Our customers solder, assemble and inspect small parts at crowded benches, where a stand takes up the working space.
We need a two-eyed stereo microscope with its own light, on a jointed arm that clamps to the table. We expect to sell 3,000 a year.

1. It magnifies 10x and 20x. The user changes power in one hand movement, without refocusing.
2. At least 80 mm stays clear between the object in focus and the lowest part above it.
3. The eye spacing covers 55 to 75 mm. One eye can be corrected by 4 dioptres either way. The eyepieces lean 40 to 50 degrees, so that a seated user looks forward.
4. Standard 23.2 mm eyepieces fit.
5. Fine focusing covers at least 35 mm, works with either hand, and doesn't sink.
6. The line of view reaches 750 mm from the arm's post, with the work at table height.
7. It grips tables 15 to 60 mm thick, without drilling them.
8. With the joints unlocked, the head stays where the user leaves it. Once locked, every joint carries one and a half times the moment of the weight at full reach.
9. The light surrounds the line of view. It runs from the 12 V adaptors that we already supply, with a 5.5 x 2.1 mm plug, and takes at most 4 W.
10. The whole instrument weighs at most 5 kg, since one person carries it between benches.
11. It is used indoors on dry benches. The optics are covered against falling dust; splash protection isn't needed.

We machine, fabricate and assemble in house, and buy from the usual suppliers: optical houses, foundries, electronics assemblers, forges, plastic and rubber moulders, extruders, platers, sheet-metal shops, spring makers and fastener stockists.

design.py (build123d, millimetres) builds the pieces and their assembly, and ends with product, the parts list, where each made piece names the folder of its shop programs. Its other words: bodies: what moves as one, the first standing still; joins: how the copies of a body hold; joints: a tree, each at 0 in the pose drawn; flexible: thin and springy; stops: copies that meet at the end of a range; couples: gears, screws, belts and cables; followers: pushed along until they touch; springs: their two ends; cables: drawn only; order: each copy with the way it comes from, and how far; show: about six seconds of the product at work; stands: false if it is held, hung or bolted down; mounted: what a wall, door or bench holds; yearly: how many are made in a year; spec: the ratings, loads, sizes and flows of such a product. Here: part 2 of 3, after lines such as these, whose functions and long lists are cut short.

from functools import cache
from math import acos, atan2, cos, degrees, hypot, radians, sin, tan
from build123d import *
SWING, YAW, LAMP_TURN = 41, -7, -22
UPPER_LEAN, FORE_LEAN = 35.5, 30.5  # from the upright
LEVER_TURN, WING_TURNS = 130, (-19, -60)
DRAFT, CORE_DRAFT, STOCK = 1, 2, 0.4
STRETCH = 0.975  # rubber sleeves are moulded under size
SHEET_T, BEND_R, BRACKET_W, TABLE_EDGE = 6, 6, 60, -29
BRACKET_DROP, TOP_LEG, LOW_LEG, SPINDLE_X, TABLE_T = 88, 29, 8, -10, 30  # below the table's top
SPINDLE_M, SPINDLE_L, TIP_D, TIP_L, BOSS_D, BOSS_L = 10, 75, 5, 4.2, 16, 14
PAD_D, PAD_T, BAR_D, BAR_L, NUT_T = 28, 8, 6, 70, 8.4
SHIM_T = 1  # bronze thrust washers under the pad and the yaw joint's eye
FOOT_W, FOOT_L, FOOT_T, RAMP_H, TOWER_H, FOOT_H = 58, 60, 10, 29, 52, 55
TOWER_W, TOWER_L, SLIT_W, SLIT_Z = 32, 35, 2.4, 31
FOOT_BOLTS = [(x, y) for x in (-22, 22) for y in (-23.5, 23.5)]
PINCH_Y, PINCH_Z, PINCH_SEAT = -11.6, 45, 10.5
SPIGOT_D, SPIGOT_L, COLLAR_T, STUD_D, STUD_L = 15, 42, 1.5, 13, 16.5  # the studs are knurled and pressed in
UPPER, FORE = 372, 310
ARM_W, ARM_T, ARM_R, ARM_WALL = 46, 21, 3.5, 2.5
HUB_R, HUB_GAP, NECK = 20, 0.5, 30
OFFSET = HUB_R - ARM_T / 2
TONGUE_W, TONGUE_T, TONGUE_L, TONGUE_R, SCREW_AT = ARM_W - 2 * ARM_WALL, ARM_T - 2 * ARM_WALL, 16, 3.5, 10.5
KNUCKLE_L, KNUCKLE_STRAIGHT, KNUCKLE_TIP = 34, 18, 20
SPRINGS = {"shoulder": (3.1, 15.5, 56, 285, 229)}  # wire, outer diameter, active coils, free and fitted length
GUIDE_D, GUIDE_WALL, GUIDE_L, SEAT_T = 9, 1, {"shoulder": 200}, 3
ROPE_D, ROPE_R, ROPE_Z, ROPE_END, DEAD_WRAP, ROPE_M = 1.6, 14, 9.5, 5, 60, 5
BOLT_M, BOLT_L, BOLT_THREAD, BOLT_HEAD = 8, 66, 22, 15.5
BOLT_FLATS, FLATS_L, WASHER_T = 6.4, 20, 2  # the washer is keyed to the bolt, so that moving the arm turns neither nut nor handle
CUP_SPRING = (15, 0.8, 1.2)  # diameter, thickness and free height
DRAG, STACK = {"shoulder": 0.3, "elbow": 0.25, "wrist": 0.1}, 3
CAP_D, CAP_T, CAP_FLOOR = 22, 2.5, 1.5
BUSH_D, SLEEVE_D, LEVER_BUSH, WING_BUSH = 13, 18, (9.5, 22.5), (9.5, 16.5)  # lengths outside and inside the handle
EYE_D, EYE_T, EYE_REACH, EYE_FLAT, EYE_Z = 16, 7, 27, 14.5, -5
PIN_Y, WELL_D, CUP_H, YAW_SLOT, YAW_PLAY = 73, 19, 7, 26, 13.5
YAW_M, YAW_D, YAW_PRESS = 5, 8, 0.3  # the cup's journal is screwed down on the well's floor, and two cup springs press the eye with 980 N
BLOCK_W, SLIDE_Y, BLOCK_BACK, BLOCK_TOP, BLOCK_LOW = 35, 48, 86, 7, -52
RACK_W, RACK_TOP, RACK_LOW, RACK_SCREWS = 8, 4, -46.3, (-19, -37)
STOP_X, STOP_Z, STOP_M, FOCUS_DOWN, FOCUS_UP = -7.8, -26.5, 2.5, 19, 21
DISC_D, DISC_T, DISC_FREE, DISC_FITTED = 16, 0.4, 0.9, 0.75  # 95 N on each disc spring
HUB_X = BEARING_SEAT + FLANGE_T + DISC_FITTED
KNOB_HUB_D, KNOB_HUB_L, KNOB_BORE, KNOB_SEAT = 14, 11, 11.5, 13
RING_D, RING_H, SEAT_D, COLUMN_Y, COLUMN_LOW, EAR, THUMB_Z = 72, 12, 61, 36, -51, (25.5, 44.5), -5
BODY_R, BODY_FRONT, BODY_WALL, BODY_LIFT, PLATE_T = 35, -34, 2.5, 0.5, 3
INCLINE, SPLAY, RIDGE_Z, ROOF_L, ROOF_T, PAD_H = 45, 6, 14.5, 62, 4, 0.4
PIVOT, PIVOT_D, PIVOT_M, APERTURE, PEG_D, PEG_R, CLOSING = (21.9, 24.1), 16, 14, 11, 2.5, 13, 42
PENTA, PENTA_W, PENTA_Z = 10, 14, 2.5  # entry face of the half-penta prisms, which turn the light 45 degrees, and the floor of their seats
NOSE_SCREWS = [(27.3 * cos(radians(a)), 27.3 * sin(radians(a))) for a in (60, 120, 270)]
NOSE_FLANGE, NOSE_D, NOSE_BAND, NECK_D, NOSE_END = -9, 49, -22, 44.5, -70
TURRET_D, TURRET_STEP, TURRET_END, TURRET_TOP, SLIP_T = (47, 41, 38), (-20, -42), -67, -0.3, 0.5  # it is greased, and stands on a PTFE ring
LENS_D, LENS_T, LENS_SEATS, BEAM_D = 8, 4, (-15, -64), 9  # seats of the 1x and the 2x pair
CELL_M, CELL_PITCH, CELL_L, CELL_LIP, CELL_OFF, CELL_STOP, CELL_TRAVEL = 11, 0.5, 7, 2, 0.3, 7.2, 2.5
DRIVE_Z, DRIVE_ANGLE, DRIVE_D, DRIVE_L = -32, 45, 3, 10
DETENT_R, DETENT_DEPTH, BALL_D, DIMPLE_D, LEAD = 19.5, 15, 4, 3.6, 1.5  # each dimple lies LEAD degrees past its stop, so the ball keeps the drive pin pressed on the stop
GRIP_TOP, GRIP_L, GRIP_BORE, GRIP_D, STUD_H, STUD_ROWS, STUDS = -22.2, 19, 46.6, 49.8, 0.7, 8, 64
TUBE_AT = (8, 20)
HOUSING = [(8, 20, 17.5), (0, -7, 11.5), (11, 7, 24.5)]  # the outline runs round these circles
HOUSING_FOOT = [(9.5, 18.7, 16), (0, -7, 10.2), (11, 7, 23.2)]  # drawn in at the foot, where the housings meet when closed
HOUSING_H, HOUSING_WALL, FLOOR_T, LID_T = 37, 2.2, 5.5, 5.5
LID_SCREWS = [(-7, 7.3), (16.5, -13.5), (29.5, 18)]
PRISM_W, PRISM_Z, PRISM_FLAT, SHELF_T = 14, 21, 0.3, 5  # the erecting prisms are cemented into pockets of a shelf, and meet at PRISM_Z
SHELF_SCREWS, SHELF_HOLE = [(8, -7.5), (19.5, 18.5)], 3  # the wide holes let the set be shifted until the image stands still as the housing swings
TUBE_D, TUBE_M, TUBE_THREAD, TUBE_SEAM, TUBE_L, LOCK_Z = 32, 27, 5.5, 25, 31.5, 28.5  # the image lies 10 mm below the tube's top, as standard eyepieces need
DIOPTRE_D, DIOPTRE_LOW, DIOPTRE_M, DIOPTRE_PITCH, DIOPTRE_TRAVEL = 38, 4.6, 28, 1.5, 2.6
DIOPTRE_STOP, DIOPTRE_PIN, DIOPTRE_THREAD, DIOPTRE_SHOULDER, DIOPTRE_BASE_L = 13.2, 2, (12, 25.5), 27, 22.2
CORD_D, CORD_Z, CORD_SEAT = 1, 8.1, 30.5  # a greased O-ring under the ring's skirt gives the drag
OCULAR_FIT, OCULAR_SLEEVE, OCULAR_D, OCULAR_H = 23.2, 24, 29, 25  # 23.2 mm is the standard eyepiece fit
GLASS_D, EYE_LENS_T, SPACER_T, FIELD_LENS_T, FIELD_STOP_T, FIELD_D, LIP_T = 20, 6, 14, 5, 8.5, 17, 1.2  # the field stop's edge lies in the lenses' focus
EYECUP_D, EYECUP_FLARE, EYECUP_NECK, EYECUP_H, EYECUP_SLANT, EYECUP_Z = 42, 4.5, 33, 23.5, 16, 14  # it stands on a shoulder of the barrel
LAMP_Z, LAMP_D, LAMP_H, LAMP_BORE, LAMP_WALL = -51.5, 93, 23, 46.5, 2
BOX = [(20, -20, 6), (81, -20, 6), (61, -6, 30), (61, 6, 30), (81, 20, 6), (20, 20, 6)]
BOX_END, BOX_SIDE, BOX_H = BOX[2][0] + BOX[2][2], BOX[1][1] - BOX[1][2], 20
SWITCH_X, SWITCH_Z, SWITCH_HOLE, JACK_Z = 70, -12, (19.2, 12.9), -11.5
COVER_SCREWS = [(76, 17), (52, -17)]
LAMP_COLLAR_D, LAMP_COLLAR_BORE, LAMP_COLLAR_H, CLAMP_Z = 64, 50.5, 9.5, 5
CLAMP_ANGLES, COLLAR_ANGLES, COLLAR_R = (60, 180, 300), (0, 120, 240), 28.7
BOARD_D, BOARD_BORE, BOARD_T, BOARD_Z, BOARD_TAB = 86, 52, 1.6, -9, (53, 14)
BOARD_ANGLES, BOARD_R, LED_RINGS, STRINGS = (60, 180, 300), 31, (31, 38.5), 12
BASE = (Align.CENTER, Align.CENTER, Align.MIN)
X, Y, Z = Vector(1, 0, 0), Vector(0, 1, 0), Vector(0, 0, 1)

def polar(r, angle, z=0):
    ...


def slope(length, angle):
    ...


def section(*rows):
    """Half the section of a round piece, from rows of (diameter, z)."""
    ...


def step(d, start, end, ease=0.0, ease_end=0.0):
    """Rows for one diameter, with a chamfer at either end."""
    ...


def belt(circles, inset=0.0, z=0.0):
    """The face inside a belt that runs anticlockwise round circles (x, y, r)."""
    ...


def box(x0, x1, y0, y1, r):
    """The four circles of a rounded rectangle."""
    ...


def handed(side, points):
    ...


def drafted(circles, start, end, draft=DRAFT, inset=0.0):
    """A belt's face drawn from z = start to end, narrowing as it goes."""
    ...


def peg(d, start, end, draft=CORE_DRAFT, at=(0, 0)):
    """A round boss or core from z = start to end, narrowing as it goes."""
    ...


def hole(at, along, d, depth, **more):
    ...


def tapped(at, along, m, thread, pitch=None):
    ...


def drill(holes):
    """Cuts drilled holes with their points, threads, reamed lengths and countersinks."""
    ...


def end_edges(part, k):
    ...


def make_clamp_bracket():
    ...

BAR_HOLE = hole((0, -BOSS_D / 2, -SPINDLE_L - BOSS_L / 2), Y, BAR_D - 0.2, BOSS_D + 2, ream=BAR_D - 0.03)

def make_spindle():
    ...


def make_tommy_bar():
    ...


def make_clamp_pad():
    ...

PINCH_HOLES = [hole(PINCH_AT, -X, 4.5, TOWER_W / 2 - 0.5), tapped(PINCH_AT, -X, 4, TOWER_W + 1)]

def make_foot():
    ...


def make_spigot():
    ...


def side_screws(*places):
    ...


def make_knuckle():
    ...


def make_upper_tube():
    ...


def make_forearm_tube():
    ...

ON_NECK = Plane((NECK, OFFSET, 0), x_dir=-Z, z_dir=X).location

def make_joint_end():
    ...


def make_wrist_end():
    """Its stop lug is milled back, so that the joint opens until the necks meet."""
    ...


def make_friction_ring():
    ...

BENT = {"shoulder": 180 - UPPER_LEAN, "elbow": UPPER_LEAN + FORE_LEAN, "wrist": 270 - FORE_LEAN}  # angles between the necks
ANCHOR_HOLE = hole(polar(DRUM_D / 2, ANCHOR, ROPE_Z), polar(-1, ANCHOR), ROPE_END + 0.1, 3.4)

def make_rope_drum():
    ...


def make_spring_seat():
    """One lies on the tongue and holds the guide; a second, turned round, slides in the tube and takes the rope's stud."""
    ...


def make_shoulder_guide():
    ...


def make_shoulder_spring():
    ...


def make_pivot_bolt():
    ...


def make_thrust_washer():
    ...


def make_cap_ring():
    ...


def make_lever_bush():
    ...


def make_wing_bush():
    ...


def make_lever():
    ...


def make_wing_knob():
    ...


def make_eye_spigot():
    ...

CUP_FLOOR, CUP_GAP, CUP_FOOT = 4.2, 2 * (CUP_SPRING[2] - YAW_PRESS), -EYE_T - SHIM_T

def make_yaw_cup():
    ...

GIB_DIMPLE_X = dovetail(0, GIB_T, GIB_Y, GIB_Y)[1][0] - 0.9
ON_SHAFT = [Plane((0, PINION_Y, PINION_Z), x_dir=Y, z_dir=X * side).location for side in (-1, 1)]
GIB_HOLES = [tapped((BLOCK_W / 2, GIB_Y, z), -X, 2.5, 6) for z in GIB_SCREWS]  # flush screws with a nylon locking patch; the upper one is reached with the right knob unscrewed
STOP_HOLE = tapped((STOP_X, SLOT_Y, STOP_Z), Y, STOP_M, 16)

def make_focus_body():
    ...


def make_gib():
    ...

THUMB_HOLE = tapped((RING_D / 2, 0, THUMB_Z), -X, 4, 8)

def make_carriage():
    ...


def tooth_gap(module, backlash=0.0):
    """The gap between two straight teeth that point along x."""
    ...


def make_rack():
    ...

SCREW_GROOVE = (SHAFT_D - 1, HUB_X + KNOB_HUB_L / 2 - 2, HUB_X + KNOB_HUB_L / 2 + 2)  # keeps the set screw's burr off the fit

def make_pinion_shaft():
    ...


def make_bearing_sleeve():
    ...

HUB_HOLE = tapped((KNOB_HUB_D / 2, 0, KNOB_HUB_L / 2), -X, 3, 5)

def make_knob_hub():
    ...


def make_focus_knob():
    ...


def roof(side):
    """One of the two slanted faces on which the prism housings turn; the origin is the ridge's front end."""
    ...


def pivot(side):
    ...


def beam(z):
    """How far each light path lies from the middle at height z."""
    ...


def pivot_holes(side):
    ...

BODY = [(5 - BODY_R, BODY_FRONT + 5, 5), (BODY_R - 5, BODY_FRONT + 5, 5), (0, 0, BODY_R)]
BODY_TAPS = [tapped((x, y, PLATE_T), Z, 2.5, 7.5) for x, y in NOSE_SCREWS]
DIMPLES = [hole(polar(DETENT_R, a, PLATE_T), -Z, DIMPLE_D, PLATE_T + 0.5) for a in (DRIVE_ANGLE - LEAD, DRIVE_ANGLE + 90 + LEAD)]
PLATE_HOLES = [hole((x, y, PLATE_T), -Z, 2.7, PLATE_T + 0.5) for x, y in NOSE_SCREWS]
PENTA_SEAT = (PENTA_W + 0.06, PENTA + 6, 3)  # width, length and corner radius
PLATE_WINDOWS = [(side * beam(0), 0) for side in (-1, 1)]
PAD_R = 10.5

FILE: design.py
def cast_head_body():
    back = Plane((roof(0) * Pos(0, ROOF_L)).position, z_dir=Y + Z)
    with BuildPart() as p:
        add(drafted(BODY, BODY_LIFT, 70))
        for plane in (Plane(roof(-1)), Plane(roof(1)), back):
            split(bisect_by=plane, keep=Keep.BOTTOM)
        fillet([e for e in p.edges() if e.bounding_box().min.Z > 5], 1.2)
        add([pivot(side) * peg(2 * PAD_R + 2, -PAD_H, STOCK, 50) for side in (-1, 1)])
        with BuildPart(mode=Mode.SUBTRACT):
            add(drafted(BODY, BODY_LIFT, 60, 1.2, BODY_WALL))
            for plane in (Plane(roof(-1)).offset(-ROOF_T), Plane(roof(1)).offset(-ROOF_T), back.offset(-BODY_WALL)):
                split(bisect_by=plane, keep=Keep.BOTTOM)
            add([drafted([(x, y, 2.7), (1.4 * x, 1.4 * y, 2.7)], PLATE_T, 60, -1.2) for x, y in NOSE_SCREWS], mode=Mode.SUBTRACT)
    return p.part

def make_head_body():
    with BuildPart() as p:
        add(cast_head_body())
        for side in (-1, 1):
            with Locations(pivot(side)):
                Cylinder(PAD_R + 1, 1, align=BASE, mode=Mode.SUBTRACT)
            drill(pivot_holes(side))
        drill(BODY_TAPS)
    return p.part


def plate_blank():
    with BuildSketch() as flat:
        add(belt(BODY, BODY_WALL + 0.3))
        with Locations(PLATE_WINDOWS):
            Circle(PENTA / 2, mode=Mode.SUBTRACT)
    return flat.face()


def make_head_plate():
    with BuildPart() as p:
        extrude(plate_blank(), PLATE_T, dir=Z)
        with BuildSketch(Plane.XY.offset(PENTA_Z)):
            with Locations(PLATE_WINDOWS):
                RectangleRounded(*PENTA_SEAT)
        extrude(amount=PLATE_T, mode=Mode.SUBTRACT)
        drill(DIMPLES + PLATE_HOLES)
    return p.part


NOSE_HOLES = [hole((x, y, 0), -Z, 2.7, 1 - NOSE_FLANGE) for x, y in NOSE_SCREWS]
SEAT_GROOVE = (SEAT_D - 2, THUMB_Z + 2.2, THUMB_Z - 2.2)
LAMP_GROOVE = (NECK_D - 2.5, LAMP_Z + CLAMP_Z + 1.7, LAMP_Z + CLAMP_Z - 1.7)
DRIVE_W = DRIVE_D + 0.2
STOP_ANGLE = DRIVE_ANGLE + degrees((DRIVE_W - DRIVE_D) / TURRET_D[1])
DRIVE_Y = TURRET_D[1] / 2 * sin(radians(STOP_ANGLE))
SLOT_ENDS = [hole(polar(NECK_D / 2, a, DRIVE_Z), polar(-1, a), DRIVE_W, 3) for a in (STOP_ANGLE, 180 - STOP_ANGLE)]


def make_nose():
    (d0, d1, d2), (z0, z1) = TURRET_D, TURRET_STEP
    with BuildPart() as p:
        revolve(section(*step(SEAT_D - 0.1, 0, NOSE_FLANGE, 0.3, 0.3), *step(NOSE_D, NOSE_FLANGE, NOSE_BAND, 0, 0.3), *step(NECK_D, NOSE_BAND, NOSE_END, 0, 0.5),
                        *step(d2 + 0.4, NOSE_END, z1), *step(d1, z1, z0), *step(d0 + 0.2, z0, 0)))
        for d, top, low in (SEAT_GROOVE, LAMP_GROOVE):
            revolve(section(*step(d, top, low), *step(d + 4, low, top)), mode=Mode.SUBTRACT)
        with Locations((0, DRIVE_Y + 10, DRIVE_Z)):  # the drilled ends of this slot stop the drive pin, and so index the turret
            Box(NOSE_D, 20, DRIVE_W, mode=Mode.SUBTRACT)
        drill(NOSE_HOLES + SLOT_ENDS)
    return p.part


def on_beam(angle, z):
    """A place on the light path that leans out toward angle."""
    return Rot(0, 0, angle) * Pos(beam(z), 0, z) * Rot(0, SPLAY, 0)


def beam_hole(angle, z, way, to):
    """Start, direction and length of a hole along a light path."""
    return on_beam(angle, z).position, Plane(on_beam(angle, z)).z_dir * way, abs(to - z) / cos(radians(SPLAY))


CELLS = [on_beam(a, LENS_SEATS[k % 2]) for k, a in enumerate((0, 90, 180, 270))]
CELL_THREADS = [*[beam_hole(a, TURRET_TOP, -1, LENS_SEATS[0] - CELL_LIP - CELL_TRAVEL) for a in (0, 180)],
                *[beam_hole(a, TURRET_END, 1, LENS_SEATS[1] - CELL_LIP + CELL_L + CELL_TRAVEL) for a in (90, 270)]]
DRIVE_HOLE = hole(polar(TURRET_D[1] / 2, DRIVE_ANGLE, DRIVE_Z), polar(-1, DRIVE_ANGLE), DRIVE_D - 0.1, DRIVE_L - (GRIP_BORE - TURRET_D[1]) / 2 + 0.1, ream=DRIVE_D + 0.03)
TURRET_HOLES = [*[hole(start, along, BEAM_D, depth) for start, along, depth in [beam_hole(a, TURRET_TOP, -1, TURRET_END - 1) for a in (0, 90, 180, 270)]],
                *[tapped(start, along, CELL_M, depth, CELL_PITCH) for start, along, depth in CELL_THREADS],
                hole(polar(DETENT_R, DRIVE_ANGLE, TURRET_TOP), -Z, BALL_D + 0.1, DETENT_DEPTH), DRIVE_HOLE]
CELL_SEAT, CELL_SLOT = LENS_D + 0.05, (1, 0.8)  # the slot's width and depth, for a tubular key


def make_objective_cell():
    """The origin is on the thread's axis, level with the lens's seat."""
    top = CELL_L - CELL_LIP
    with BuildPart() as p:
        revolve(section((0, -CELL_LIP), *step(CELL_M, -CELL_LIP, top, 0.3, 0.3), (0, top)))
        with Locations((0, CELL_OFF)):
            Hole(CELL_STOP / 2)
            Cylinder(CELL_SEAT / 2, top, align=BASE, mode=Mode.SUBTRACT)
        with Locations((0, 0, -CELL_LIP)):
            Box(CELL_M + 1, *CELL_SLOT, align=BASE, mode=Mode.SUBTRACT)
    return p.part


def make_slip_ring():
    return make_ring(TURRET_D[1] + 0.3, TURRET_D[0] - 0.2, SLIP_T)


def make_turret():
    (d0, d1, d2), (z0, z1) = TURRET_D, TURRET_STEP
    with BuildPart() as p:
        revolve(section((0, TURRET_TOP), *step(d0, TURRET_TOP, z0 + SLIP_T, 0, 0.3), *step(d1 - 0.07, z0 + SLIP_T, z1 + 0.5, 0, 0.3), *step(d2, z1 + 0.5, TURRET_END, 0, 0.5), (0, TURRET_END)))
        drill(TURRET_HOLES)
    return p.part


GRIP_HOLE = hole(polar(GRIP_BORE / 2, DRIVE_ANGLE, DRIVE_Z), polar(-1, DRIVE_ANGLE), DRIVE_D + 0.1, 3)


def make_grip_sleeve():
    with BuildPart() as p:
        revolve(section(*step(GRIP_BORE, GRIP_TOP, GRIP_TOP - GRIP_L), *step(NECK_D + 0.12, GRIP_TOP - GRIP_L, GRIP_TOP)))
        drill([GRIP_HOLE])
    return p.part


def make_grip_band():
    row, root = GRIP_L / STUD_ROWS, GRIP_D - 2 * STUD_H
    with BuildPart() as p:
        revolve(section((STRETCH * GRIP_BORE, 0), *[(root if k % 2 == 0 else GRIP_D, k * row / 2) for k in range(2 * STUD_ROWS + 1)], (STRETCH * GRIP_BORE, GRIP_L)))
        with BuildSketch():
            Polygon(*[polar((root - 0.1 if k % 2 else GRIP_D + 0.1) / 2, k * 180 / STUDS) for k in range(2 * STUDS)], align=None)
        extrude(amount=GRIP_L, mode=Mode.INTERSECT)
    return p.part


PORRO_CORNER = Vector(TUBE_AT[0] + TUBE_AT[1], TUBE_AT[1] - TUBE_AT[0]) / 2  # the light runs pivot, corner, eyepiece tube
PORRO_H = (PORRO_CORNER.length + PRISM_W) / 2
HOUSING_HOLE = tapped((0, 0, 0), Z, PIVOT_M, FLOOR_T + 2, 1)
PEG_GROOVE = (91 - CLOSING, 89, PEG_D + 0.5, 2.5)  # from, to, width, depth


def porro(side, k):
    """The middle of the long face of the upper (0) or the lower (1) erecting prism."""
    a, b = [Vector(side * v.X, v.Y) for v in (Vector(), PORRO_CORNER, Vector(TUBE_AT))][k:k + 2]
    return Plane((a + b) / 2 + Z * PRISM_Z, x_dir=b - a, z_dir=-Z if k else Z).location


SHELF_Z, SHELF_WINDOW, LEDGE_D, PORRO_SEAT = PRISM_Z - SHELF_T / 2, 12, 8, (2 * PORRO_H - 0.1, PRISM_W - 0.1)
SHELF = [(*SHELF_SCREWS[0], 3), (PORRO_CORNER.X, PORRO_CORNER.Y, 9), (*SHELF_SCREWS[1], 3), (*TUBE_AT, 9), (-1, 7, 1.5)]


def shelf_blank(side):
    with BuildSketch() as flat:
        add(belt(handed(side, SHELF)))
        Circle(SHELF_WINDOW / 2, mode=Mode.SUBTRACT)
        with Locations(handed(side, [TUBE_AT])):
            Circle(PRISM_W / 2 - 0.2, mode=Mode.SUBTRACT)
    return flat.face()


def shelf_holes(side):
    return [hole((x, y, SHELF_Z + SHELF_T), -Z, SHELF_HOLE, SHELF_T + 0.5) for x, y in handed(side, SHELF_SCREWS)]


def make_shelf(side):
    with BuildPart() as p:
        extrude(Pos(0, 0, SHELF_Z) * shelf_blank(side), SHELF_T, dir=Z)
        with BuildSketch(porro(side, 0), porro(side, 1)):
            SlotOverall(*PORRO_SEAT)
        extrude(amount=SHELF_T, mode=Mode.SUBTRACT)
        drill(shelf_holes(side))
    return p.part


def make_left_shelf():
    return make_shelf(-1)


def make_right_shelf():
    return make_shelf(1)


def shelf_taps(side):
    return [tapped((x, y, SHELF_Z), -Z, 2, 5.5) for x, y in handed(side, SHELF_SCREWS)]


def lid_taps(side):
    return [tapped((x, y, HOUSING_H), -Z, 2, 5.5) for x, y in handed(side, LID_SCREWS)]


def cast_housing(side):
    outline, foot, top = handed(side, HOUSING), handed(side, HOUSING_FOOT), HOUSING_H + STOCK
    with BuildPart() as p:
        loft([belt(outline, 0, top), belt(foot, 0, -STOCK)], ruled=True)
        with BuildPart(mode=Mode.SUBTRACT):
            loft([belt(outline, HOUSING_WALL, top), belt(foot, HOUSING_WALL, FLOOR_T)], ruled=True)
            add([peg(5, top, FLOOR_T, -1, at) for at in handed(side, LID_SCREWS)], mode=Mode.SUBTRACT)
            for (x, y), (dx, dy) in zip(handed(side, SHELF_SCREWS)[::side], ((0, -12), (6 * side, 9))):  # ledges for the prism shelf
                add(drafted([(x, y, 2.2), (x + dx, y + dy, 1.5)], SHELF_Z + STOCK, FLOOR_T, -CORE_DRAFT), mode=Mode.SUBTRACT)
            add(peg(PRISM_W + 2.6, top, FLOOR_T, 0.7))  # room for the upper prism to be shifted
        add(peg(PIVOT_M - 2, FLOOR_T, -STOCK, 3), mode=Mode.SUBTRACT)
    return p.part


def make_housing(side):
    first, last, wide, deep = PEG_GROOVE
    with BuildPart() as p:
        add(cast_housing(side))
        split(bisect_by=Plane.XY)
        split(bisect_by=Plane.XY.offset(HOUSING_H), keep=Keep.BOTTOM)
        with BuildSketch():
            with BuildLine() as arc:
                CenterArc((0, 0), PEG_R, first if side > 0 else 180 - last, last - first)
            SlotArc(arc.edge(), wide)
        extrude(amount=deep, mode=Mode.SUBTRACT)
        with Locations([h["at"] for h in shelf_taps(side)]):
            Cylinder(LEDGE_D / 2, STOCK, align=BASE, mode=Mode.SUBTRACT)
        drill([HOUSING_HOLE, *lid_taps(side), *shelf_taps(side)])
    return p.part


def make_left_housing():
    return make_housing(-1)


def make_right_housing():
    return make_housing(1)


def lid_holes(side):
    return [hole((x, y, 0), Z, 2.2, LID_T + 1) for x, y in handed(side, LID_SCREWS)]


def cast_lid(side):
    outline, tube = handed(side, HOUSING), handed(side, [TUBE_AT])[0]
    with BuildPart() as p:
        add(drafted(outline, 0, LID_T, 1.5))
        fillet(end_edges(p, -1), 0.6)
        with BuildPart(mode=Mode.SUBTRACT):
            add(drafted(outline, 0, LID_T - 2.5, 5, HOUSING_WALL))
            add([peg(TUBE_M + 6, 0, LID_T, -5, tube), *[peg(5, 0, LID_T, -5, at) for at in handed(side, LID_SCREWS)]], mode=Mode.SUBTRACT)
        add(peg(TUBE_M - 1.7, 0, LID_T, 3, tube), mode=Mode.SUBTRACT)
    return p.part


def make_lid(side):
    with BuildPart() as p:
        add(cast_lid(side))
        with Locations(handed(side, [TUBE_AT])):
            Hole(TUBE_M / 2)
        drill(lid_holes(side))
    return p.part


def make_left_lid():
    return make_lid(-1)


def make_right_lid():
    return make_lid(1)


BUSH_LOW = -PAD_H - ROOF_T - 0.6
SPANNER_HOLES = [hole((x, 0, BUSH_LOW - 1.5), Z, 1.6, 2) for x in (-6.9, 6.9)]

def make_pivot_bush():
    with BuildPart() as p:
        revolve(section(*step(20, BUSH_LOW - 1.5, BUSH_LOW), *step(PIVOT_D - 0.04, BUSH_LOW, 0), *step(PIVOT_M - 1.4, 0, 1.5), *step(PIVOT_M, 1.5, FLOOR_T - 0.2, 0, 0.6), *step(APERTURE, FLOOR_T - 0.2, BUSH_LOW - 1.5)))
        drill(SPANNER_HOLES)
    return p.part


TUBE_FOOT = [*step(TUBE_M, -TUBE_THREAD, -1.5, 0.6), *step(TUBE_M - 1.4, -1.5, 0)]
LOCK_HOLE = tapped((0, -TUBE_D / 2, LOCK_Z), Y, 2, 6)
TUBE_BAND = [(TUBE_D - 0.6, TUBE_SEAM), (TUBE_D - 0.6, TUBE_L - 0.3), (TUBE_D - 1.2, TUBE_L)]
CORD_GROOVE = (CORD_SEAT, CORD_Z - 0.65, CORD_Z + 0.65)
DIOPTRE_GROOVE = (DIOPTRE_M - 2.5, DIOPTRE_THREAD[0] - DIOPTRE_TRAVEL, DIOPTRE_STOP + DIOPTRE_TRAVEL + DIOPTRE_PIN / 2)  # its flanks stop the ring and its pin
DIOPTRE_HOLE = tapped((0, DIOPTRE_D / 2, DIOPTRE_STOP), -Y, DIOPTRE_PIN, 7)  # the pin is locked just clear of the groove's floor


def make_eye_tube():
    with BuildPart() as p:
        revolve(section(*TUBE_FOOT, *step(TUBE_D, 0, TUBE_SEAM), *TUBE_BAND, *step(OCULAR_FIT + 0.03, TUBE_L, -TUBE_THREAD)))
        drill([LOCK_HOLE])
    return p.part


def make_dioptre_base():
    """Its land guides the ring's skirt and its bore the eyepiece, over the whole travel."""
    _, low, high = DIOPTRE_GROOVE
    with BuildPart() as p:
        revolve(section(*TUBE_FOOT, *step(TUBE_D, 0, CORD_GROOVE[1]), *step(*CORD_GROOVE), *step(TUBE_D, CORD_GROOVE[2], low), *step(*DIOPTRE_GROOVE),
                        *step(DIOPTRE_M, high, DIOPTRE_BASE_L, 0, 0.6), *step(OCULAR_FIT + 0.03, DIOPTRE_BASE_L, -TUBE_THREAD)))
    return p.part


DIOPTRE_GRIP, GRIP_MODULE, GRIP_TEETH = 17, 0.3, 125  # top of the serrated band, and its serrations


def make_dioptre_ring():
    low, high = DIOPTRE_THREAD
    with BuildPart() as p:
        revolve(section(*step(DIOPTRE_D, DIOPTRE_LOW, DIOPTRE_GRIP, 1, 1.5), *step(DIOPTRE_D - 3.5, DIOPTRE_GRIP, TUBE_SEAM, 0, 1), *TUBE_BAND,
                        *step(OCULAR_FIT + 0.03, TUBE_L, DIOPTRE_SHOULDER), *step(DIOPTRE_M - DIOPTRE_PITCH, DIOPTRE_SHOULDER, high), *step(DIOPTRE_M, high, low), *step(TUBE_D + 0.1, low, DIOPTRE_LOW, 0, -0.3)))
        with BuildSketch(Plane.XY.offset(DIOPTRE_LOW)):
            with PolarLocations(GRIP_MODULE * GRIP_TEETH / 2, GRIP_TEETH, 180 / GRIP_TEETH):
                Polygon(*tooth_gap(GRIP_MODULE), align=None)
        extrude(amount=DIOPTRE_GRIP - DIOPTRE_LOW, mode=Mode.SUBTRACT)
        drill([LOCK_HOLE, DIOPTRE_HOLE])
    return p.part


EYE_LENS_Z = OCULAR_H - LIP_T - EYE_LENS_T
SPACER_Z = EYE_LENS_Z - SPACER_T
FIELD_LENS_Z = SPACER_Z - FIELD_LENS_T
FIELD_STOP_Z = FIELD_LENS_Z - FIELD_STOP_T
STOP_RING_M, STOP_RING_PITCH = GLASS_D + 1, 0.5
RING_HOLES = [hole((x, 0, 0), Z, 0.8, 1.2) for x in (-9.4, 9.4)]


def make_eyepiece_barrel():
    with BuildPart() as p:
        revolve(section(*step(OCULAR_FIT - 0.04, -OCULAR_SLEEVE, 0, 0.3), *step(OCULAR_D + 2, 0, EYECUP_Z), *step(OCULAR_D, EYECUP_Z, OCULAR_H, 0, 0.6), *step(FIELD_D, OCULAR_H, OCULAR_H - LIP_T),
                        *step(GLASS_D + 0.05, OCULAR_H - LIP_T, FIELD_LENS_Z + 1), *step(STOP_RING_M, FIELD_LENS_Z + 1, -OCULAR_SLEEVE)))
    return p.part


def make_lens_spacer():
    with BuildPart() as p:
        revolve(section(*step(GLASS_D - 0.05, 0, SPACER_T), *step(GLASS_D - 2, SPACER_T, 0)))
    return p.part


def make_field_stop():
    with BuildPart() as p:
        revolve(section(*step(STOP_RING_M, 0, FIELD_STOP_T, 0, 0.3), *step(FIELD_D + 1, FIELD_STOP_T, 1.8), *step(FIELD_D, 1.8, 0)))
        drill(RING_HOLES)
    return p.part


EYECUP_LIP = 1.3
EYECUP_RIM = Plane((0, 0, EYECUP_H), z_dir=(-sin(radians(EYECUP_SLANT)), 0, cos(radians(EYECUP_SLANT))))


def make_eyecup():
    with BuildPart() as p:
        revolve(section(*step(EYECUP_NECK, 0, 7.5, 0.4), (EYECUP_D, 12), (EYECUP_D + EYECUP_FLARE, 32), (EYECUP_D + EYECUP_FLARE - 6, 32), (EYECUP_D - 6, 14), *step(STRETCH * OCULAR_D, OCULAR_H - EYECUP_Z - 1, 0)))
        fillet([e for e in p.edges().filter_by(GeomType.CIRCLE) if 7 < e.center().Z < 15], 1.5)
        split(bisect_by=EYECUP_RIM, keep=Keep.BOTTOM)
        fillet(p.faces().filter_by(GeomType.PLANE).sort_by(Axis.Z)[-1].edges(), EYECUP_LIP - 0.2)
    return p.part


# ---------------------------------------------------------------- ring light
SWITCH_AT = Pos(SWITCH_X, BOX_SIDE + slope(LAMP_H + SWITCH_Z, DRAFT), SWITCH_Z) * Rot(90 - DRAFT, 0, 0)
JACK_AT = Pos(BOX_END - slope(LAMP_H + JACK_Z, DRAFT), 0, JACK_Z) * Rot(0, 90 - DRAFT, 0)
COLLAR_SCREWS = [tuple(polar(COLLAR_R, a))[:2] for a in COLLAR_ANGLES]
BOARD_SCREWS = [tuple(polar(BOARD_R, a))[:2] for a in BOARD_ANGLES]
PILOT_D, COVER_T = 1.75, 2
GATE_TAB = box(LAMP_D / 2 - 1, LAMP_D / 2 + LAMP_WALL, -3, 3, 0.8)  # on the cover's free inner edge, so that the gate's scar meets nothing


def lamp_body(inset):
    with BuildPart() as p:
        for shape, r in ((peg(LAMP_D - 2 * inset, -LAMP_H, -inset, DRAFT), 7), (drafted(BOX, -LAMP_H, -inset, DRAFT, inset), 3.8)):
            add(shape.fillet(r - inset, end_edges(shape, -1)))
    return p.part


def wall_windows():
    return [SWITCH_AT * Solid.make_box(*SWITCH_HOLE, LAMP_WALL + 1).translate((-SWITCH_HOLE[0] / 2, -SWITCH_HOLE[1] / 2, -LAMP_WALL - 0.5)),
            JACK_AT * Solid.make_cylinder(4.1, LAMP_WALL + 1, Plane.XY.offset(-LAMP_WALL - 0.5))]


def cover_room():
    with BuildPart() as p:
        add(drafted(BOX, -LAMP_H, -BOX_H))
        add(peg(LAMP_D, -LAMP_H, -BOX_H, DRAFT), mode=Mode.SUBTRACT)
    return p.part


def make_lamp_shell():
    with BuildPart() as p:
        add(lamp_body(0))
        add([lamp_body(LAMP_WALL), cover_room(), *wall_windows()], mode=Mode.SUBTRACT)
        add(peg(LAMP_BORE + 2 * LAMP_WALL + 0.4, -LAMP_WALL, -LAMP_H, 0.7))
        add(peg(LAMP_BORE + 0.4, 0, -LAMP_H, 0.7), mode=Mode.SUBTRACT)
        for places, end in ((BOARD_SCREWS, BOARD_Z), (COVER_SCREWS, COVER_T - LAMP_H)):  # screw bosses
            add([peg(5.2, -LAMP_WALL, end, 0.7, at) for at in places])
            add([peg(PILOT_D, end, end + 6.5, 0.5, at) for at in places], mode=Mode.SUBTRACT)
        with Locations(COLLAR_SCREWS):
            Hole(1.4)
    return p.part


def make_lamp_cover():
    with BuildPart() as p:
        add(drafted(BOX, -BOX_H, -LAMP_H, 3, 0.1))
        fillet(end_edges(p, 0), 1)
        add(drafted(BOX, -BOX_H, COVER_T - LAMP_H, 3, LAMP_WALL), mode=Mode.SUBTRACT)
        add(drafted(GATE_TAB, COVER_T / 2 - LAMP_H, -BOX_H, 3))
        fillet(p.edges(Select.NEW), 0.5)
        add(peg(LAMP_D + 0.3, -BOX_H, -LAMP_H, -3), mode=Mode.SUBTRACT)
        with Locations(COVER_SCREWS):
            Hole(1.2)
    return p.part


CLAMP_HOLES = [tapped(polar(LAMP_COLLAR_D / 2, a, CLAMP_Z), polar(-1, a), 3, 9) for a in CLAMP_ANGLES]
COLLAR_HOLES = [tapped((x, y, 0), Z, 2.5, 4.8) for x, y in COLLAR_SCREWS]


def make_lamp_collar():
    with BuildPart() as p:
        revolve(section(*step(LAMP_COLLAR_D, 0, LAMP_COLLAR_H, 0, 0.5), *step(LAMP_COLLAR_BORE, LAMP_COLLAR_H, 0, -0.3)))
        drill(CLAMP_HOLES + COLLAR_HOLES)
    return p.part


def make_led_board():
    with BuildPart() as p:
        with BuildSketch() as outline:
            Circle(BOARD_D / 2)
            Rectangle(*BOARD_TAB, align=(Align.MIN, Align.CENTER))
            fillet(outline.vertices().filter_by_position(Axis.X, 1, 99), 1.5)
            Circle(BOARD_BORE / 2, mode=Mode.SUBTRACT)
            with Locations(BOARD_SCREWS):
                Circle(1.2, mode=Mode.SUBTRACT)
        extrude(amount=BOARD_T)
    return p.part


# ---------------------------------------------------------------- bought parts
def make_ring(bore, d, t):
    with BuildPart() as p:
        revolve(section(*step(d, 0, t), *step(bore, t, 0)))
    return p.part


def make_disc_spring(d, t, free):
    """At its free height, about its middle; fitted, it is pressed flatter."""
    with BuildPart() as p:
        revolve(section(*step(d, -free / 2, t - free / 2), *step(8.2, free / 2, free / 2 - t)))
    return p.part


def make_screw(m, length, head=(), key=0.0):
    """A screw whose head has the rows (diameter, z); key is its hexagon socket, else it has a cross recess."""
    rows = [*step(m, -length, min([z for _, z in head] or [0]), 0.12 * m), *head]
    top = rows[-1][1]
    with BuildPart() as p:
        revolve(section((0, -length), *rows, (0, top)))
        with BuildSketch(Plane.XY.offset(top)):
            if key:
                RegularPolygon(key / 2, 6, major_radius=False)
            else:
                Rectangle(m, m / 4)
                Rectangle(m / 4, m)
        extrude(amount=-0.45 * m, mode=Mode.SUBTRACT)
    return p.part


def make_cap_screw(m, length):
    d, key = {2.5: (4.5, 2), 4: (7, 3), 5: (8.5, 4)}[m]
    return make_screw(m, length, step(d, 0, m, 0, m / 10), key)


def make_pan_screw(m, length):
    d = {2: 4, 2.2: 4.2, 2.5: 5, 3: 5.6}[m]
    return make_screw(m, length, [(d, 0), (d, 0.35 * m), (0.85 * d, 0.62 * m), (0.6 * d, 0.79 * m)])


def make_grub(m, length):
    return make_screw(m, length, key=m / 2)


def make_thumbscrew(m, length, d, height):
    with BuildPart() as p:
        revolve(section((0, -length), *step(m, -length, 0, 0.4), *step(d, 0, height, 0.6, 0.6), (0, height)))
        with PolarLocations(d / 2, 24):
            Cylinder(0.3, height, align=BASE, mode=Mode.SUBTRACT)
    return p.part


def make_nut(m, flats, t):
    with BuildPart() as p:
        with BuildSketch():
            RegularPolygon(flats / 2, 6, major_radius=False)
            Circle(m / 2, mode=Mode.SUBTRACT)
        extrude(amount=t)
    return p.part


def make_rope_nut():
    with BuildPart() as p:
        add(make_nut(ROPE_M, 8, 4.7))
        revolve(section((7.5, 4.7), (6.4, 6.2), *step(ROPE_M, 6.2, 4.7)))
    return p.part


def make_round(*rows):
    with BuildPart() as p:
        revolve(section((0, rows[0][1]), *rows, (0, rows[-1][1])))
    return p.part


def make_lens(d, t):
    """A lens with a flat rim, which is its seat."""
    with BuildPart() as p:
        with BuildSketch(Plane.XZ):
            with BuildLine():
                Polyline((0, t + d / 25), (0, 0), (d / 2, 0), (d / 2, t), (0.4 * d, t))
                TangentArc((0, t + d / 25), (0.4 * d, t), tangent=(1, 0))
            make_face()
        revolve()
    return p.part


def make_prism(plane, width, *corners):
    with BuildPart() as p:
        with BuildSketch(plane):
            Polygon(*corners, align=None)
        extrude(amount=width / 2, both=True)
    return p.part


def make_half_penta():
    """The light is turned inside the 45 degree face, comes back off the mirrored one and leaves square to the first."""
    rise = PENTA * (1 + sin(radians(INCLINE)))
    return make_prism(Plane.YZ, PENTA_W, (-PENTA / 2, 0), (PENTA / 2, 0), (rise - PENTA / 2, rise))


def make_porro_prism():
    with BuildPart() as p:
        add(make_prism(Plane.XZ, PRISM_W, (-PORRO_H, 0), (PORRO_H, 0), (PRISM_FLAT, PORRO_H - PRISM_FLAT), (-PRISM_FLAT, PORRO_H - PRISM_FLAT)))
        with BuildSketch():
            SlotOverall(2 * PORRO_H - 0.2, PRISM_W - 0.2)
        extrude(amount=PORRO_H, mode=Mode.INTERSECT)
    return p.part


def make_rocker():
    with BuildPart() as p:
        for z, size in ((0, (21, 15, 2)), (-11, (19, 12.7, 11))):
            with Locations((0, 0, z)):
                Box(*size, align=BASE)
        with Locations((-3.5, 0, -17.1), (3.5, 0, -17.1)):
            Box(0.8, 4.8, 6.1, align=BASE)
        add(make_prism(Plane.XZ, 10, (-8.3, 2), (8.3, 2), (8.3, 5), (-8.3, 3)))
    return p.part


# ---------------------------------------------------------------- places
def at(h, out=0.0):
    """The place of a screw in the hole h."""
    return Plane(Vector(h["at"]) - Vector(h["along"]) * out, z_dir=-Vector(h["along"])).location


def hub(centre, heading, side):
    """A joint end whose neck points heading degrees forward of the upright, with its hub on that side."""
    return POST * Plane(centre, x_dir=forward(heading), z_dir=X * side).location


def forward(heading):
    return Vector(0, -sin(radians(heading)), cos(radians(heading)))


def stacked(place, count, press):
    """Cup springs in series, each pressed by so much."""
    return [place * Pos(0, 0, (k + 0.5) * (CUP_SPRING[2] - press)) * Rot(180 * (count - k - 1), 0, 0) for k in range(count)]


FLIP = Rot(180, 0, 0)
SPINDLE = Pos(SPINDLE_X, 0, SPINDLE_L + BOSS_L)
TABLE = SPINDLE * Pos(-SPINDLE_X, 0, PAD_T + TABLE_T)
FOOT = TABLE * Pos(0, 0, SHEET_T)
POST = FOOT * Pos(0, 0, FOOT_H) * Rot(0, 0, SWING)
SHOULDER = Vector(0, -OFFSET, COLLAR_T + KNUCKLE_L + NECK)
ELBOW = SHOULDER + forward(UPPER_LEAN) * UPPER
WRIST = ELBOW + forward(180 - FORE_LEAN) * FORE
INNER = [hub(SHOULDER, 180, 1), hub(ELBOW, 180 + UPPER_LEAN, 1), hub(WRIST, -FORE_LEAN, 1)]
OUTER = [hub(SHOULDER, UPPER_LEAN, -1), hub(ELBOW, 180 - FORE_LEAN, -1), hub(WRIST, 90, -1)]
ENDS, WRIST_ENDS = [INNER[0], OUTER[0], INNER[1], OUTER[1]], [INNER[2], OUTER[2]]
KNUCKLES = [INNER[0] * ON_NECK, OUTER[2] * ON_NECK * Rot(0, 0, 180)]
ARM_SCREWS = [place * at(side_screws(SCREW_AT)[0], -0.05) for place in (KNUCKLES[0], *[end * ON_NECK for end in (OUTER[0], INNER[1], OUTER[1], INNER[2])], KNUCKLES[1])]
WASHERS = [end * Pos(0, 0, -ARM_W / 2) * FLIP for end in OUTER]
LOCKS = [place * Pos(0, 0, WASHER_T) * Rot(0, 0, turn) for place, turn in zip(WASHERS, (LEVER_TURN, *WING_TURNS))]
DRAG_NUTS = [place * Pos(0, 0, STACK * (CUP_SPRING[2] - press)) for place, press in zip(LOCKS, DRAG.values())]
DRUMS = [end * Rot(0, 0, -BENT[joint]) for end, joint in zip(OUTER, SPRINGS)]
ROPE_ENDS = [place * at(ANCHOR_HOLE, -2) for place in DRUMS]
GUIDES = [end * ON_NECK * Pos(-ROPE_Z, 0, TONGUE_L) for end in OUTER[:1]]
PULLS = [place * Pos(0, 0, SEAT_T + fitted) for place, (*_, fitted) in zip(GUIDES, SPRINGS.values())]
SPRING_SEATS = [seat for guide, pull in zip(GUIDES, PULLS) for seat in (guide * Pos(ROPE_Z, 0), pull * Pos(ROPE_Z, 0) * Rot(0, 0, 180))]
EYE = OUTER[2] * ON_NECK * Pos(0, 0, KNUCKLE_L)
HEAD = Pos((EYE * Pos(0, 0, EYE_REACH)).position) * Rot(0, 0, SWING + YAW) * Pos(0, -PIN_Y, -EYE_Z)
CUP = HEAD * Pos(0, PIN_Y, EYE_Z + EYE_T / 2)
CUP_SPRINGS = [*[disc for place, press in zip(LOCKS, DRAG.values()) for disc in stacked(place, STACK, press)], *stacked(CUP * Pos(0, 0, CUP_GAP) * FLIP, 2, YAW_PRESS)]
SHAFT = [HEAD * place for place in ON_SHAFT]
KNOB_HUBS = [place * Pos(0, 0, HUB_X) * Rot(0, 0, 180) for place in SHAFT]
KNOB_GRUBS = [place * at(HUB_HOLE, SCREW_GROOVE[0] / 2 + 4 - KNOB_HUB_D / 2) for place in KNOB_HUBS]
GIB_GRUBS = [HEAD * at(h, GIB_DIMPLE_X + 6 - BLOCK_W / 2) for h in GIB_HOLES]
RACK_BOLTS = [HEAD * Plane((0, COLUMN_Y + slope(STOCK - z, 0.6), z), z_dir=-Y).location for z in RACK_SCREWS]
NOSE_BOLTS = [HEAD * Pos(x, y, NOSE_FLANGE) * FLIP for x, y in NOSE_SCREWS]
SIDES = (-1, 1)
HOUSINGS = [HEAD * pivot(side) for side in SIDES]
PORROS = [place * porro(side, k) for place, side in zip(HOUSINGS, SIDES) for k in (1, 0)]
SHELF_BOLTS = [place * Pos(x, y, SHELF_Z + SHELF_T) for place, side in zip(HOUSINGS, SIDES) for x, y in handed(side, SHELF_SCREWS)]

LID_BOLTS = [place * Pos(x, y, HOUSING_H + LID_T) for place, side in zip(HOUSINGS, SIDES) for x, y in handed(side, LID_SCREWS)]

TUBES = [place * Pos(side * TUBE_AT[0], TUBE_AT[1], HOUSING_H + LID_T) for place, side in zip(HOUSINGS, SIDES)]
OCULARS = [place * Pos(0, 0, TUBE_L) for place in TUBES]
LOCK_GRUBS = [place * at(LOCK_HOLE, (OCULAR_FIT - 0.04 - TUBE_D) / 2 + 4) for place in TUBES]
OBJECTIVES = [HEAD * place * Pos(0, CELL_OFF) for place in CELLS]
BALL = HEAD * Pos(polar(DETENT_R, DRIVE_ANGLE, -((BALL_D**2 - (DIMPLE_D - 2 * slope(DETENT_R, LEAD)) ** 2) ** 0.5) / 2))
DETENT_L = (BALL.position - HEAD.position).Z - BALL_D / 2 - TURRET_TOP + DETENT_DEPTH + 0.5
DETENT = HEAD * Pos(polar(DETENT_R, DRIVE_ANGLE, TURRET_TOP - DETENT_DEPTH - 0.1))
LAMP = HEAD * Pos(0, 0, LAMP_Z) * Rot(0, 0, LAMP_TURN)
BOARD = LAMP * Pos(0, 0, BOARD_Z) * FLIP
CLAMP_SCREWS = [LAMP * at(h, (LAMP_GROOVE[0] - LAMP_COLLAR_D) / 2 + 16) for h in CLAMP_HOLES]

if __name__ == "__main__":
    joint_end, wrist_end, knuckle, porro_prism = make_joint_end(), make_wrist_end(), make_knuckle(), make_porro_prism()
    assembly = Compound(children=[
        TABLE * make_clamp_bracket(),  # Clamp bracket-1
        TABLE * Pos(SPINDLE_X, 0, -BRACKET_DROP) * make_nut(SPINDLE_M, 16, NUT_T),  # Spindle nut-1
        SPINDLE * make_spindle(),  # Spindle-1
        SPINDLE * at(BAR_HOLE, -BOSS_D / 2) * make_tommy_bar(),  # Tommy bar-1
        SPINDLE * make_ring(TIP_D + 0.2, 12, SHIM_T),  # Pad shim-1
        SPINDLE * make_clamp_pad(),  # Clamp pad-1
        SPINDLE * Pos(0, 0, TIP_L) * make_ring(3.2, 7, 0.5),  # Pad washer-1
        SPINDLE * Pos(0, 0, TIP_L + 0.5) * make_pan_screw(3, 6),  # Pad screw-1
        FOOT * make_foot(),  # Foot-1
        *[FOOT * Pos(x, y, FOOT_T) * make_ring(5.3, 10, 1) for x, y in FOOT_BOLTS],  # Foot washer
        *[FOOT * Pos(x, y, FOOT_T + 1) * make_cap_screw(5, 16) for x, y in FOOT_BOLTS],  # Foot screw
        FOOT * at(PINCH_HOLES[1], PINCH_SEAT - TOWER_W / 2) * make_cap_screw(4, 25),  # Pinch screw-1
        POST * make_spigot(),  # Spigot-1
        *[place * knuckle for place in KNUCKLES],  # Knuckle
        *[place * joint_end for place in ENDS],  # Joint end
        *[place * wrist_end for place in WRIST_ENDS],  # Wrist end
        OUTER[0] * ON_NECK * make_upper_tube(),  # Upper tube-1
        OUTER[1] * ON_NECK * make_forearm_tube(),  # Forearm tube-1
        *[place * make_screw(2.5, 10, [(2.5, -1.55), (5.6, 0)]) for place in ARM_SCREWS],  # Arm screw
        *[place * make_friction_ring() for place in INNER],  # Friction ring
        DRUMS[0] * make_rope_drum(),  # Rope drum-1
        ROPE_ENDS[0] * Sphere(ROPE_END / 2),  # Rope ball-1
        *[place * make_spring_seat() for place in SPRING_SEATS],  # Spring seat
        GUIDES[0] * make_shoulder_guide(),  # Shoulder guide-1
        GUIDES[0] * Pos(0, 0, SEAT_T) * make_shoulder_spring(),  # Shoulder spring-1
        PULLS[0] * make_round(*step(ROPE_M - 0.4, -40, -10, 0.8), *step(ROPE_M, -10, 15, 0, 0.5)),  # Rope stud-1
        PULLS[0] * Pos(0, 0, SEAT_T) * make_rope_nut(),  # Rope nut-1
        *[place * Pos(0, 0, ARM_W / 2) * make_cap_ring() for place in OUTER],  # Cap ring
        *[place * Pos(0, 0, ARM_W / 2 + CAP_FLOOR) * make_pivot_bolt() for place in OUTER],  # Pivot bolt
        *[place * make_thrust_washer() for place in WASHERS],  # Thrust washer
        *[place * make_disc_spring(*CUP_SPRING) for place in CUP_SPRINGS],  # Cup spring
        *[place * make_nut(BOLT_M, 13, 4) for place in DRAG_NUTS],  # Drag nut
        LOCKS[0] * make_lever_bush(),  # Lever bush-1
        LOCKS[0] * Pos(0, 0, LEVER_BUSH[0]) * make_lever(),  # Lever-1
        *[place * make_wing_bush() for place in LOCKS[1:]],  # Wing bush
        *[place * Pos(0, 0, WING_BUSH[0]) * make_wing_knob() for place in LOCKS[1:]],  # Wing knob
        EYE * make_eye_spigot(),  # Eye spigot-1
        HEAD * make_focus_body(),  # Focus body-1
        CUP * Pos(0, 0, CUP_FOOT) * make_ring(YAW_D + 0.2, 18, SHIM_T),  # Yaw shim-1
        CUP * make_yaw_cup(),  # Yaw cup-1
        CUP * Pos(0, 0, CUP_FLOOR) * make_screw(YAW_M, 20, [(9.5, 0), (9.5, 0.4), (7.5, 1.9), (4, 2.75)], 3),  # Yaw screw-1
        HEAD * make_gib(),  # Gib-1
        *[place * make_grub(2.5, 6) for place in GIB_GRUBS],  # Gib screw
        HEAD * at(STOP_HOLE, -9.7) * FLIP * make_grub(STOP_M, 12),  # Stop screw-1
        HEAD * make_carriage(),  # Carriage-1
        HEAD * make_rack(),  # Rack-1
        *[place * make_pan_screw(3, 16) for place in RACK_BOLTS],  # Rack screw
        SHAFT[1] * Rot(0, 0, 180) * make_pinion_shaft(),  # Pinion shaft-1
        *[place * make_bearing_sleeve() for place in SHAFT],  # Bearing sleeve
        *[place * Pos(0, 0, -DISC_FITTED / 2) * make_disc_spring(DISC_D, DISC_T, DISC_FREE) for place in KNOB_HUBS],  # Disc spring
        *[place * make_knob_hub() for place in KNOB_HUBS],  # Knob hub
        *[place * make_grub(3, 4) for place in KNOB_GRUBS],  # Knob screw
        *[place * Pos(0, 0, KNOB_HUB_L) * make_focus_knob() for place in KNOB_HUBS],  # Focus knob
        HEAD * at(THUMB_HOLE, (SEAT_GROOVE[0] - RING_D) / 2 + 16) * make_thumbscrew(4, 16, 10, 8),  # Head thumbscrew-1
        HEAD * make_head_body(),  # Head body-1
        HEAD * make_head_plate(),  # Head plate-1
        *[HEAD * Pos(x, y, PENTA_Z) * make_half_penta() for x, y in PLATE_WINDOWS],  # Deflecting prism
        HEAD * make_nose(),  # Nose-1
        *[place * make_cap_screw(2.5, 18) for place in NOSE_BOLTS],  # Nose screw
        HEAD * Pos(0, 0, TURRET_STEP[0]) * make_slip_ring(),  # Slip ring-1
        HEAD * make_turret(),  # Turret-1
        *[HEAD * place * make_objective_cell() for place in CELLS],  # Objective cell
        *[place * make_lens(LENS_D, LENS_T) for place in OBJECTIVES[::2]],  # Objective 1x
        *[place * make_lens(LENS_D, LENS_T) for place in OBJECTIVES[1::2]],  # Objective 2x
        DETENT * make_ring(2.6, 3.8, DETENT_L),  # Detent spring-1
        BALL * Sphere(BALL_D / 2),  # Detent ball-1
        HEAD * make_grip_sleeve(),  # Grip sleeve-1
        HEAD * at(DRIVE_HOLE, -DRIVE_HOLE["depth"]) * make_round(*step(DRIVE_D, 0, DRIVE_L, 0.2, 0.2)),  # Drive pin-1
        HEAD * Pos(0, 0, GRIP_TOP - GRIP_L) * make_grip_band(),  # Grip band-1
        *[place * Pos(0, PEG_R, -4) * make_round(*step(PEG_D, 0, 6, 0.2, 0.2)) for place in HOUSINGS],  # Stop peg
        *[place * Pos(0, 0, BUSH_LOW - 0.1) * make_ring(PIVOT_D + 0.3, 20, 0.8) for place in HOUSINGS],  # Pivot wave washer
        *[place * make_pivot_bush() for place in HOUSINGS],  # Pivot bush
        HOUSINGS[0] * make_left_housing(),  # Left housing-1
        HOUSINGS[1] * make_right_housing(),  # Right housing-1
        HOUSINGS[0] * make_left_shelf(),  # Left shelf-1
        HOUSINGS[1] * make_right_shelf(),  # Right shelf-1
        *[place * porro_prism for place in PORROS],  # Porro prism
        *[place * make_ring(2.2, 5, 0.3) for place in SHELF_BOLTS],  # Shelf washer
        *[place * Pos(0, 0, 0.3) * make_pan_screw(2, 10) for place in SHELF_BOLTS],  # Shelf screw
        HOUSINGS[0] * Pos(0, 0, HOUSING_H) * make_left_lid(),  # Left lid-1
        HOUSINGS[1] * Pos(0, 0, HOUSING_H) * make_right_lid(),  # Right lid-1
        *[place * make_pan_screw(2, 10) for place in LID_BOLTS],  # Lid screw
        TUBES[0] * make_dioptre_base(),  # Dioptre base-1
        TUBES[0] * Pos(0, 0, CORD_Z) * Torus((CORD_SEAT + CORD_D) / 2 - 0.1, CORD_D / 2),  # Dioptre O-ring-1
        TUBES[0] * make_dioptre_ring(),  # Dioptre ring-1
        TUBES[0] * at(DIOPTRE_HOLE) * make_grub(DIOPTRE_PIN, 6),  # Dioptre stop-1
        TUBES[1] * make_eye_tube(),  # Eye tube-1
        *[place * make_eyepiece_barrel() for place in OCULARS],  # Eyepiece barrel
        *[place * Pos(0, 0, EYE_LENS_Z) * make_lens(GLASS_D, EYE_LENS_T) for place in OCULARS],  # Eye lens
        *[place * Pos(0, 0, SPACER_Z) * make_lens_spacer() for place in OCULARS],  # Lens spacer
        *[place * Pos(0, 0, FIELD_LENS_Z) * make_lens(GLASS_D, FIELD_LENS_T) for place in OCULARS],  # Field lens
        *[place * Pos(0, 0, FIELD_STOP_Z) * make_field_stop() for place in OCULARS],  # Field stop
        *[place * make_grub(2, 4) for place in LOCK_GRUBS],  # Eyepiece screw
        *[place * Pos(0, 0, EYECUP_Z) * Rot(0, 0, turn) * make_eyecup() for place, turn in zip(OCULARS, (180, 0))],  # Eyecup
        LAMP * make_lamp_shell(),  # Lamp shell-1
        LAMP * make_lamp_collar(),  # Lamp collar-1
        *[LAMP * Pos(x, y, -LAMP_WALL) * FLIP * make_pan_screw(2.5, 6) for x, y in COLLAR_SCREWS],  # Collar screw
        *[place * make_thumbscrew(3, 16, 7, 5) for place in CLAMP_SCREWS],  # Lamp thumbscrew
        BOARD * make_led_board(),  # LED board-1
        *[BOARD * Pos(x, y, BOARD_T) * make_pan_screw(2.2, 6.5) for x, y in BOARD_SCREWS],  # Board screw
        LAMP * SWITCH_AT * make_rocker(),  # Rocker switch-1
        LAMP * JACK_AT * (make_round(*step(6.5, -13, -8), *step(8, -8, 0), *step(10, 0, 2)) - Pos(0, 0, -7.5) * Cylinder(2.8, 10, align=BASE)),  # DC socket-1
        LAMP * JACK_AT * Pos(0, 0, -LAMP_WALL - 4) * make_nut(8, 13, 4),  # Socket nut-1
        LAMP * JACK_AT * make_round(*step(5.5, -7, 2), *step(8.5, 2, 12), (7.5, 19), *[row for k in range(3) for row in (*step(6 - k / 2, 19 + 2 * k, 19.8 + 2 * k), *step(7 - k / 2, 19.8 + 2 * k, 21 + 2 * k))]),  # DC plug-1
        LAMP * make_lamp_cover(),  # Lamp cover-1
        *[LAMP * Pos(x, y, -LAMP_H) * FLIP * make_pan_screw(2.2, 6.5) for x, y in COVER_SCREWS],  # Cover screw
    ])


# ---------------------------------------------------------------- product
def spot(place, *p):
    return tuple((place * Pos(*p)).position if p else place.position)


def way(place, *v):
    return tuple((place * Pos(*(v or (0, 0, 1)))).position - place.position)


def copies(name, *numbers):
    return [f"{name}-{n}" for n in numbers]


def ones(*names, n=1):
    return [f"{name}-{n}" for name in names]


def put(copy, place, travel, sign=1):
    """A step that brings a copy in along the z axis of a place."""
    return {"put": [copy], "from": way(place, 0, 0, sign), "travel": travel}


def each(name, places, travel, first=1, sign=1):
    return [put(f"{name}-{k}", place, travel, sign) for k, place in enumerate(places, first)]


def joint(name, kind, on, place, span=None, **more):
    return {"name": name, "type": kind, "on": on, "moves": name, "at": spot(place), "axis": way(place), **({"range": span} if span else {}), **more}


def made(material, finish, *names, **more):
    return {name: {"folder": name.lower().replace(" ", "_"), "material": material, "finish": finish, **more, **({"threads": THREADS[name]} if name in THREADS else {})} for name in names}


def thread(male, d, pitch, start, end, x=0, y=0):
    return {"male": male, "d": d, "pitch": pitch, "from": [x, y, start], "to": [x, y, end]}


def glass(what, grams):
    return {"bought": what, "finish": "clear", "material": "glass", "grams": grams}


def wire(*stations):
    return {"d": 1.2, "finish": "black plastic", "through": [["lamp", spot(place, *p), way(place, *v)] for place, p, v in stations]}

def moulded_on(insert, handle, place):
    name = handle.lower().replace("-", " ")
    return [{"group": name, "steps": [{"put": [insert]}, put(handle, place, 25)]}, put(f"@{name}", place, 25)]
